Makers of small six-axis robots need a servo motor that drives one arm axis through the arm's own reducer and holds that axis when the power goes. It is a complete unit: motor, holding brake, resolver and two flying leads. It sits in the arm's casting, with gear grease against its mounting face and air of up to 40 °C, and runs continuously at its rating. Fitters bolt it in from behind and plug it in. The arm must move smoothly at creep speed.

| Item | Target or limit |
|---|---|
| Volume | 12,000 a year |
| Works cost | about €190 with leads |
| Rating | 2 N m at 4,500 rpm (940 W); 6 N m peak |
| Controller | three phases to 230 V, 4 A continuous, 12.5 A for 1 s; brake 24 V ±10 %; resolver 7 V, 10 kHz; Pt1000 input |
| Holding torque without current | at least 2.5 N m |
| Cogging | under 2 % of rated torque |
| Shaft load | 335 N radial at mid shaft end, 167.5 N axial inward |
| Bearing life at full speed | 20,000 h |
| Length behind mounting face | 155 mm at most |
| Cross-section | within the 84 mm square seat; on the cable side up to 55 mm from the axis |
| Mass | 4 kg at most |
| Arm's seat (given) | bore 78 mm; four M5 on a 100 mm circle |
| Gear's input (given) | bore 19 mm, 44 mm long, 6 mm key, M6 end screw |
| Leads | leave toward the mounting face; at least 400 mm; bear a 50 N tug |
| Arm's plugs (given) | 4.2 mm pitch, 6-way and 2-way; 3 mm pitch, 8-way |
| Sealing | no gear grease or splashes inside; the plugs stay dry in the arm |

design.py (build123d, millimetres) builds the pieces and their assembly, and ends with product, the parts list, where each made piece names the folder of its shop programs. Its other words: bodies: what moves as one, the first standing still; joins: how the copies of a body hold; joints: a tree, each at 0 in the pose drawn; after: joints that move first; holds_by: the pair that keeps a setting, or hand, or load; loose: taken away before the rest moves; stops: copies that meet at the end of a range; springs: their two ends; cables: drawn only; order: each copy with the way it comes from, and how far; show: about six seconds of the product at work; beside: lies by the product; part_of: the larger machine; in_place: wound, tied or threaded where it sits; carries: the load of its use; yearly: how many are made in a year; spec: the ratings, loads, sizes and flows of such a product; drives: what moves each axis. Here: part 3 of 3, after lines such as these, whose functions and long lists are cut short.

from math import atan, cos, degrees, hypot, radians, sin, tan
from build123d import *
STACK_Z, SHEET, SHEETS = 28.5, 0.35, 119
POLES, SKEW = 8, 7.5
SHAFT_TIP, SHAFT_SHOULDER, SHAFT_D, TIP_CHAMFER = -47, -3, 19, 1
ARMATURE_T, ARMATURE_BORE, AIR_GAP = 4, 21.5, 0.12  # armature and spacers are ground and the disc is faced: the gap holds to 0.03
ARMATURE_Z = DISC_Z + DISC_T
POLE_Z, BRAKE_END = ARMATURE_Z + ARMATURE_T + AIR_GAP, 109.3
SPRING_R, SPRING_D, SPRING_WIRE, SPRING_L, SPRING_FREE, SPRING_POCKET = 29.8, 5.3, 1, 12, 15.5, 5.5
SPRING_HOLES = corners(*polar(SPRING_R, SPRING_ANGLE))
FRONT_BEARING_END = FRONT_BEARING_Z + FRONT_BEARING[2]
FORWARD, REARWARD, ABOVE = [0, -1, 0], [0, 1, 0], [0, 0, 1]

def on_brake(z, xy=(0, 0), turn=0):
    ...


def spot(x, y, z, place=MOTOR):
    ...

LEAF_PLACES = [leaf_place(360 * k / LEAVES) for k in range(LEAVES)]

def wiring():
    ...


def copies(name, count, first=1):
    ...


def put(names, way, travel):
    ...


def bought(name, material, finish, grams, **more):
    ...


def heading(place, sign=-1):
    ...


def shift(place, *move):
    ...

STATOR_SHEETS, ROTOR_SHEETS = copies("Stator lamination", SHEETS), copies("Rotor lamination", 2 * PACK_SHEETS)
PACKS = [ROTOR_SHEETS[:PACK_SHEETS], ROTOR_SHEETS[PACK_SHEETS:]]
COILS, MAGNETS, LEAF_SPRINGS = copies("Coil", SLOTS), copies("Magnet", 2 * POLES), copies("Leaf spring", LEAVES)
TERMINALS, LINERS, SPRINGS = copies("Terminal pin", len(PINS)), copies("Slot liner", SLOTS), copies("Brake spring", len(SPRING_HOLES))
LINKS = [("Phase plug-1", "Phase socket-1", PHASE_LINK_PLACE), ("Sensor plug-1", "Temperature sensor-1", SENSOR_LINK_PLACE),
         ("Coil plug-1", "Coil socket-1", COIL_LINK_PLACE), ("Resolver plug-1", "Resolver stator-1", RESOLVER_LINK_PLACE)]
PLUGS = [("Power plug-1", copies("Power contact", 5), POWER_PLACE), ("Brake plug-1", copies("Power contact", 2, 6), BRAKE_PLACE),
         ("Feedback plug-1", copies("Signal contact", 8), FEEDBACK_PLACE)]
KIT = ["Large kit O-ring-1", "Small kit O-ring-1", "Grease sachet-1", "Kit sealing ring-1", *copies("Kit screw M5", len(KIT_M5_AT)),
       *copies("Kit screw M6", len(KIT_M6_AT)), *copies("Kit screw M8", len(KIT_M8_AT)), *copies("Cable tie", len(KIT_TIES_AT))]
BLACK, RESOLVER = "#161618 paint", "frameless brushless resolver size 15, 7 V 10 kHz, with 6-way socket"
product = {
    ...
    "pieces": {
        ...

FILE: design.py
        "Phase plug": bought("plug 3 mm 3-way with crimp contacts, 600 V 13 A 125 C", "PA6-GF30 V0", "#202022 plastic", 0.8),
        "Coil socket": bought("socket 2 mm 2-way with solder pins, 100 V 2 A 125 C", "PA6-GF30 V0", "#ececea plastic", 0.2),
        "Coil plug": bought("plug 2 mm 2-way with crimp contacts, 100 V 2 A 125 C", "PA6-GF30 V0", "#ececea plastic", 0.2),
        "Sensor plug": bought("plug 1.25 mm 2-way with crimp contacts, 1 A 125 C", "PA6-GF30 V0", "#ececea plastic", 0.1),
        "Resolver plug": bought("plug 1.25 mm 6-way with crimp contacts, 1 A 125 C", "PA6-GF30 V0", "#ececea plastic", 0.2),
        "Resolver stator": bought(RESOLVER, "steel", "steel", 58),
        "Resolver rotor": bought(RESOLVER, "steel", "copper", 18),
        "Tolerance ring": bought("tolerance ring 10 x 12 x 10", "stainless spring steel 301", "stainless steel", 0.7),
        # Both bearings are sealed (non-contact, FKM), greased for life with a grease for 150 C and of clearance C3; each is drawn as its two rings
        "Front bearing inner ring": {"bought": "BEARING 6204"},
        "Front bearing outer ring": {"bought": "BEARING 6204"},
        "Rear bearing inner ring": {"bought": "BEARING 6002"},
        "Rear bearing outer ring": {"bought": "BEARING 6002"},
        "Bore circlip": bought("circlip DIN 472 47 x 1.75", "spring steel", "blackened steel", 7.5, flexible=True),
        "Shaft circlip": bought("circlip DIN 471 20 x 1.2", "spring steel", "blackened steel", 1.3, flexible=True),
        "Wave washer": bought("wave washer 27 x 31.4 x 0.5, free height 3, for bearing 6002", "spring steel", "blackened steel", 0.8, flexible=True),
        "Shaft seal": bought("radial shaft seal DIN 3760 20 x 47 x 7 FKM", "rubber FKM", "#3b2a28 rubber", 16),
        "Frame O-ring": {"bought": "ORING 74x1.5", "material": "rubber FKM"},
        "Cover O-ring": {"bought": "ORING 71x1.5", "material": "rubber FKM"},
        "Shaft key": bought("parallel key DIN 6885 A 6 x 6 x 32", "steel C45", "steel", 8.6),
        "Hub key": bought("parallel key DIN 6885-3 A 6 x 4 x 10", "steel C45", "steel", 1.6),
        "Dowel": {"bought": "ISO2338 2x6"},
        # The motor's screws, all but the earth screw, have a locking patch on their threads, which is not drawn
        "Housing screw": {"bought": "ISO7380 M3x10", "finish": "blackened steel"},
        "Cover screw": {"bought": "ISO7380 M3x10", "finish": "blackened steel"},
        "Outlet screw": {"bought": "ISO7045 M2.5x8", "finish": "blackened steel"},
        "End plate screw": {"bought": "ISO10642 M3x16"},
        "Brake screw": {"bought": "ISO4762 M3x10"},
        "Clamp screw": {"bought": "ISO4762 M3x8"},
        "Earth screw": {"bought": "ISO7380 M4x8"},
        "Lock washer": bought("serrated lock washer DIN 6798 A 4.3", "spring steel", "zinc steel", 0.14),  # drawn flat
        "Earth lug": bought("ring terminal M4 for 0.75 mm2, tinned", "copper", "tin", 0.7),
        "Power plug": bought("plug housing Mini-Fit Jr. 6-way, 600 V 13 A", "PA6", "#ececea plastic", 2),
        "Brake plug": bought("plug housing Mini-Fit Jr. 2-way, 600 V 13 A", "PA6", "#ececea plastic", 0.9),
        "Feedback plug": bought("plug housing Micro-Fit 3.0 8-way", "PA6", "#202022 plastic", 1.1),
        "Power contact": bought("crimp pin terminal Mini-Fit Plus HCS 13 A", "copper", "brass", 0.2),
        "Signal contact": bought("crimp pin terminal Micro-Fit 3.0 5 A", "phosphor bronze", "brass", 0.1),
        "Warning label": bought("self-adhesive hot-surface label ISO 7010 W017, 25 mm", "PET", "#e0b416 plastic", 0.1),
        "Large kit O-ring": {"bought": "ORING 80x1.5"},
        "Small kit O-ring": {"bought": "ORING 72x1.5", "material": "rubber FKM"},
        "Grease sachet": bought("sachet of assembly grease", "PET", "#c9d2cf plastic", 3),
        "Kit sealing ring": bought("PTFE sealing ring 69 x 76 x 1", "PTFE", "#dcdcd8 plastic", 1.7),
        "Kit screw M5": {"bought": "ISO4762 M5x35", "finish": "blackened steel"},
        "Kit screw M6": {"bought": "ISO4762 M6x25", "finish": "blackened steel"},
        "Kit screw M8": {"bought": "ISO4762 M8x30", "finish": "zinc steel"},
        "Cable tie": bought("cable tie 120 x 2.5", "PA6", "#ececea plastic", 0.5),
    },
    "bodies": {
        "housing": ["Frame-1"],
        "rotor": ["Shaft-1", "Shaft key-1", "Hub key-1", *ROTOR_SHEETS, *MAGNETS, "Magnet band-1", *copies("Balance ring", 2), "Brake hub-1", "Friction disc-1",
                  *LEAF_SPRINGS, "Front bearing inner ring-1", "Rear bearing inner ring-1", "Shaft circlip-1", "Tolerance ring-1", "Resolver rotor-1"],
        "armature": ["Armature-1"],
        "cap": ["Shaft cap-1"],
    },

    "joins": [
        *[[sheet, "Frame-1", "press"] for sheet in STATOR_SHEETS[3:]],  # shrunk in with the frame at 180 C; the first three lie in the seat's relief
        *[[sheet, "Shaft-1", "press"] for sheet in ROTOR_SHEETS],
        # The sheets' bonding varnish is baked before anything else goes on a pack
        *[[*pair, "glue"] for pack in (STATOR_SHEETS, *PACKS) for pair in zip(pack, pack[1:])],
        # The impregnating varnish bonds coils, liners, bobbins and stack, and coats the board's joints
        *[[liner_, STATOR_SHEETS[SHEETS // 2], "glue"] for liner_ in LINERS],
        ["Bobbin-1", STATOR_SHEETS[0], "glue"],
        ["Bobbin-2", STATOR_SHEETS[-1], "glue"],
        *[[coil_, "Bobbin-2", "glue"] for coil_ in COILS],
        *[[pin, other, how] for k, pin in enumerate(TERMINALS) for other, how in (("Bobbin-2", "press"), (COILS[k // 2], "solder"), ("Connection board-1", "solder"))],
        ["Pad insulator-1", "Connection board-1", "glue"],
        *[[part, "Board cover-1", "glue"] for part in ("Connection board-1", "Phase socket-1", "Temperature sensor-1")],
        # Each magnet is glued over its whole seat, flush with the front sheet of its pack
        *[[magnet_, (PACKS[0][0], PACKS[1][-1])[k // POLES], "glue"] for k, magnet_ in enumerate(MAGNETS)],
        *[["Magnet band-1", magnet_, "glue"] for magnet_ in MAGNETS],
        *[[part, "Shaft-1", "press"] for part in ("Balance ring-1", "Balance ring-2", "Brake hub-1", "Front bearing inner ring-1", "Rear bearing inner ring-1",
                                                  "Shaft key-1", "Hub key-1", "Tolerance ring-1")],
        ["Resolver rotor-1", "Tolerance ring-1", "press"],
        ["Shaft circlip-1", "Shaft-1", "snap"],
        ["Bore circlip-1", "Frame-1", "snap"],
        ["Shaft seal-1", "Frame-1", "press"],
        ["Front bearing outer ring-1", "Frame-1", "press"],  # with retaining compound
        *[[dowel_, "Frame-1", "press"] for dowel_ in copies("Dowel", 3)],
        # The potting resin bonds coil, socket, former and body
        ["Brake coil-1", "Coil former-1", "glue"],
        ["Potting-1", "Brake body-1", "glue"],
        ["Coil socket-1", "Coil former-1", "glue"],
        ["Coil former-1", "Brake body-1", "glue"],
        ["Warning label-1", "Frame-1", "glue"],
        *[[plug, socket, "press"] for plug, socket, _ in LINKS],
        *[[contact, plug, "press"] for plug, contacts, _ in PLUGS for contact in contacts],  # they latch by lances, which are not drawn
    ],
    "joints": [
        {"name": "shaft", "type": "hinge", "on": "housing", "moves": "rotor", "at": spot(0, 0, FRONT_BEARING_END), "axis": FORWARD, "after": {"brake": AIR_GAP}},
        {"name": "brake", "type": "slide", "on": "housing", "moves": "armature", "at": spot(0, 0, ARMATURE_Z), "axis": REARWARD, "range": [0, AIR_GAP]},
        {"name": "cap", "type": "slide", "on": "rotor", "moves": "cap", "at": spot(0, 0, SHAFT_SHOULDER), "axis": FORWARD, "range": [0, 55], "loose": True,
         "holds_by": ["Shaft cap-1", "Shaft-1"]},
    ],
    "stops": [
        {"joint": "brake", "at": 0, "between": ["Armature-1", "Friction disc-1"]},
        {"joint": "brake", "at": AIR_GAP, "between": ["Armature-1", "Brake body-1"]},
    ],
    "springs": [{"copy": name, "from": ["armature", spot(0, 0, 0, on_brake(POLE_Z - AIR_GAP, xy))], "to": ["housing", spot(0, 0, SPRING_L, on_brake(POLE_Z - AIR_GAP, xy))]}
                for name, xy in zip(SPRINGS, SPRING_HOLES)],
    # The brake's coil moves the armature on the controller's 24 V; it is no axis, and so is not among the drives
    # Motor: 208 turns a phase give 0.67 N m/A cold. With the magnets at 105 C and the iron's saturation, 3.45 A give 2.1 N m and 11 A give 6.2,
    #   of which iron, seal and bearings take 0.09. At 4500 rpm and rated load it needs 200 V between lines.
    # Heat at that load: copper 62 W (1.2 ohm a phase cold, 1.75 hot), iron 15, brake coil 10, seal and bearings 25. On the arm's casting or a plate of
    #   250 x 250 x 6 the housing sheds these 112 W at 0.6 K/W, and the winding stands 0.4 K/W over it: 92 K of rise, where class F allows 105.
    # Brake: four springs press with 256 N; two faces at 23.4 mm hold 4.8 N m at a friction of 0.4, and 2.9 at 0.24.
    #   The coil (42.5 ohm cold), at 120 C and 21.6 V, has 320 ampere turns: it pulls 480 N across the new gap, and releases until wear has opened it to 0.27.
    "drives": [{"joint": "shaft", "by": ["Stator lamination-1", "Magnet-1"], "rated": 2, "peak": 6, "speed": 27000, "brake": True}],
    # Rails, all from the robot's controller, which is left out:
    #   three phases to 230 V, 3.45 A rated and 11 A peak (for a second): power plug 1 to 3, power lead (0.75 mm2), phase plug and socket, board J1, twelve coils in star
    #   protective earth: power plug 4, power lead, earth lug on the middle housing's bare pad; the lead's screen: power plug 5
    #   brake 24 V 0.56 A: brake plug 1 and 2, power lead, coil plug and socket, brake coil
    #   resolver 7 V 10 kHz 50 mA: feedback plug 1 and 2; its sine and cosine return on 3 to 6, through the resolver plug and the feedback lead
    #   temperature input 1 mA: feedback plug 7 and 8, feedback lead, sensor plug, Pt1000; it has no copper on the board
    # The controller fuses the rails and trips on the Pt1000. Its stop circuit cuts the phases and the 24 V; the springs then apply the brake.
    # Both leads, with grommet, ferrules, lug and all plugs, are made and tested as one harness, with insulation and sleeves for 150 C; inside a lead the wires are drawn as one cable
    "cables": wiring(),
    "order": [
        {"put": ["Frame-1"]},
        put(copies("Dowel", 2, 2), REARWARD, 58),
        {"group": "stator", "steps": [
            {"put": STATOR_SHEETS[:1]},
            *[put(sheet, REARWARD, 5) for sheet in STATOR_SHEETS[1:]],
            put(LINERS, REARWARD, 50),
            put("Bobbin-1", FORWARD, 8),
            put("Bobbin-2", REARWARD, 8),
            put(TERMINALS, REARWARD, 10),
            {"put": COILS, "in_place": "wound"},
            {"group": "board", "steps": [{"put": ["Connection board-1"]}, put("Pad insulator-1", FORWARD, 5)]},
            put("@board", REARWARD, 8),
            put("Board cover-1", REARWARD, 8),
            put(["Phase socket-1", "Temperature sensor-1"], REARWARD, 52),
        ]},
        put("@stator", REARWARD, 65),
        put("Dowel-1", REARWARD, 42),
        put(["Front bearing inner ring-1", "Front bearing outer ring-1"], FORWARD, 28),  # pressed by its outer ring, once the frame has cooled
        put("Bore circlip-1", FORWARD, 14),
        {"group": "rear end", "steps": [
            {"put": ["Middle housing-1"]},
            # The harness goes into the empty housing: its inner plugs pass the outlet and the upper wire way in plain view
            put("Grommet-1", ABOVE, 10),
            put(copies("Lead ferrule", 2), ABOVE, 10),
            put("Outlet cap-1", ABOVE, 12),
            put(copies("Outlet screw", 2), ABOVE, 16),
            put("Wave washer-1", FORWARD, 55),
            {"group": "rotor", "steps": [
                {"put": ["Shaft-1"]},
                put("Balance ring-1", REARWARD, 114),  # warmed to 200 C, it slips over the packs' seat
                *[step for name, pack, row in zip(("front pack", "rear pack"), (PACKS[0], PACKS[1][::-1]), (MAGNETS[:POLES], MAGNETS[POLES:])) for step in (
                    {"group": name, "steps": [{"put": pack[:1]}, *[put(sheet, REARWARD, 5) for sheet in pack[1:]]]},
                    put("@" + name, REARWARD, 110), put(row, REARWARD, 110))],
                put("Balance ring-2", REARWARD, 70),
                {"put": ["Magnet band-1"], "in_place": "wound"},
                put("Hub key-1", ABOVE, 25),
                put("Brake hub-1", REARWARD, 65),
                *[{"put": [leaf_], "path": [shift(place, 0, 0.6, 0), shift(place, 0, 0, 10)]} for leaf_, place in zip(LEAF_SPRINGS, LEAF_PLACES)],
                {"group": "brake", "steps": [
                    {"put": ["Brake body-1"]},
                    {"group": "brake coil", "steps": [{"put": ["Coil former-1"]}, put("Coil socket-1", REARWARD, 5), {"put": ["Brake coil-1"], "in_place": "wound"}]},
                    put("@brake coil", FORWARD, 24),
                    {"put": ["Potting-1"], "in_place": "poured"},
                    put(SPRINGS, FORWARD, 15),
                    put("Armature-1", FORWARD, 8),
                    put(copies("Spacer", 3), FORWARD, 10),
                    put("Friction disc-1", FORWARD, 8),
                    put("End plate-1", FORWARD, 8),
                    put(copies("End plate screw", 3), FORWARD, 20),
                ]},
                put("@brake", REARWARD, 58),  # in the open and released by 24 V, so that the loose disc finds the hub's teeth; it is then let close, centred
                # These three are pressed on with the shaft's drive end on the anvil
                put(["Rear bearing inner ring-1", "Rear bearing outer ring-1"], REARWARD, 30),
                put("Tolerance ring-1", REARWARD, 18),
                put("Resolver rotor-1", REARWARD, 18),
            ]},
            put("@rotor", FORWARD, 70),  # the bearing slides into its seat
            put(copies("Brake screw", 3), REARWARD, 32),
            put("Frame O-ring-1", FORWARD, 128),
        ]},
        # A stepped ram bears on the shaft's tail and the housing's boss, and a sleeve backs the front bearing's inner ring: no force passes the balls
        put("@rear end", REARWARD, 165),  # on a jig that holds the shaft against the magnets' pull; the duct slides through the lower wire way
        put(copies("Housing screw", 4), REARWARD, 66),
        put("Shaft circlip-1", FORWARD, 58),
        put("Shaft seal-1", FORWARD, 55),
        put("Resolver stator-1", REARWARD, 18),
        put("Earth lug-1", REARWARD, 22),
        put("Lock washer-1", REARWARD, 22),
        put("Earth screw-1", REARWARD, 28),
        put("Clamp ring-1", REARWARD, 10),
        put(copies("Clamp screw", 3), REARWARD, 16),  # tightened once the resolver is turned to the commutation angle
        *[put(plug, heading(place, 1), 30) for plug, _, place in LINKS],
        put("Cover O-ring-1", REARWARD, 34),
        put("Rear cover-1", REARWARD, 38),
        put(copies("Cover screw", 4), REARWARD, 48),
        *[step for plug, contacts, place in PLUGS for step in (
            {"group": plug[:-2].lower(), "steps": [{"put": [plug]}, put(contacts, heading(place), 26)]}, put("@" + plug[:-2].lower(), heading(place, 1), 30))],
        put("Shaft key-1", ABOVE, 40),
        put("Warning label-1", ABOVE, 15),
        put("Shaft cap-1", FORWARD, 50),
        put(KIT[0], ABOVE, 20),
        put(KIT[1:], ABOVE, 20),
    ],
    "show": [
        {"move": {"cap": 55}, "seconds": 1},
        {"move": {"brake": AIR_GAP}, "seconds": 0.3},
        {"move": {"shaft": 1080}, "seconds": 2.6},
        {"move": {"shaft": 0}, "seconds": 1.8},
        {"move": {"brake": 0}, "seconds": 0.3},
    ],
    "beside": KIT,
    "part_of": "six-axis robot arm",
    "carries": [{"on": ["Shaft-1"], "newtons": 335}],
    "spec": {
        "grams": 3400, "volts": 230, "watts": 940,
        "mates": [["Frame-1", "PCD 100"], ["Shaft-1", "M6"]],
        "loads": [{"on": "Shaft-1", "newtons": 167.5, "way": REARWARD, "at": spot(0, 0, SHAFT_TIP)}, {"joint": "shaft", "newton_metres": 6}],
    },
}
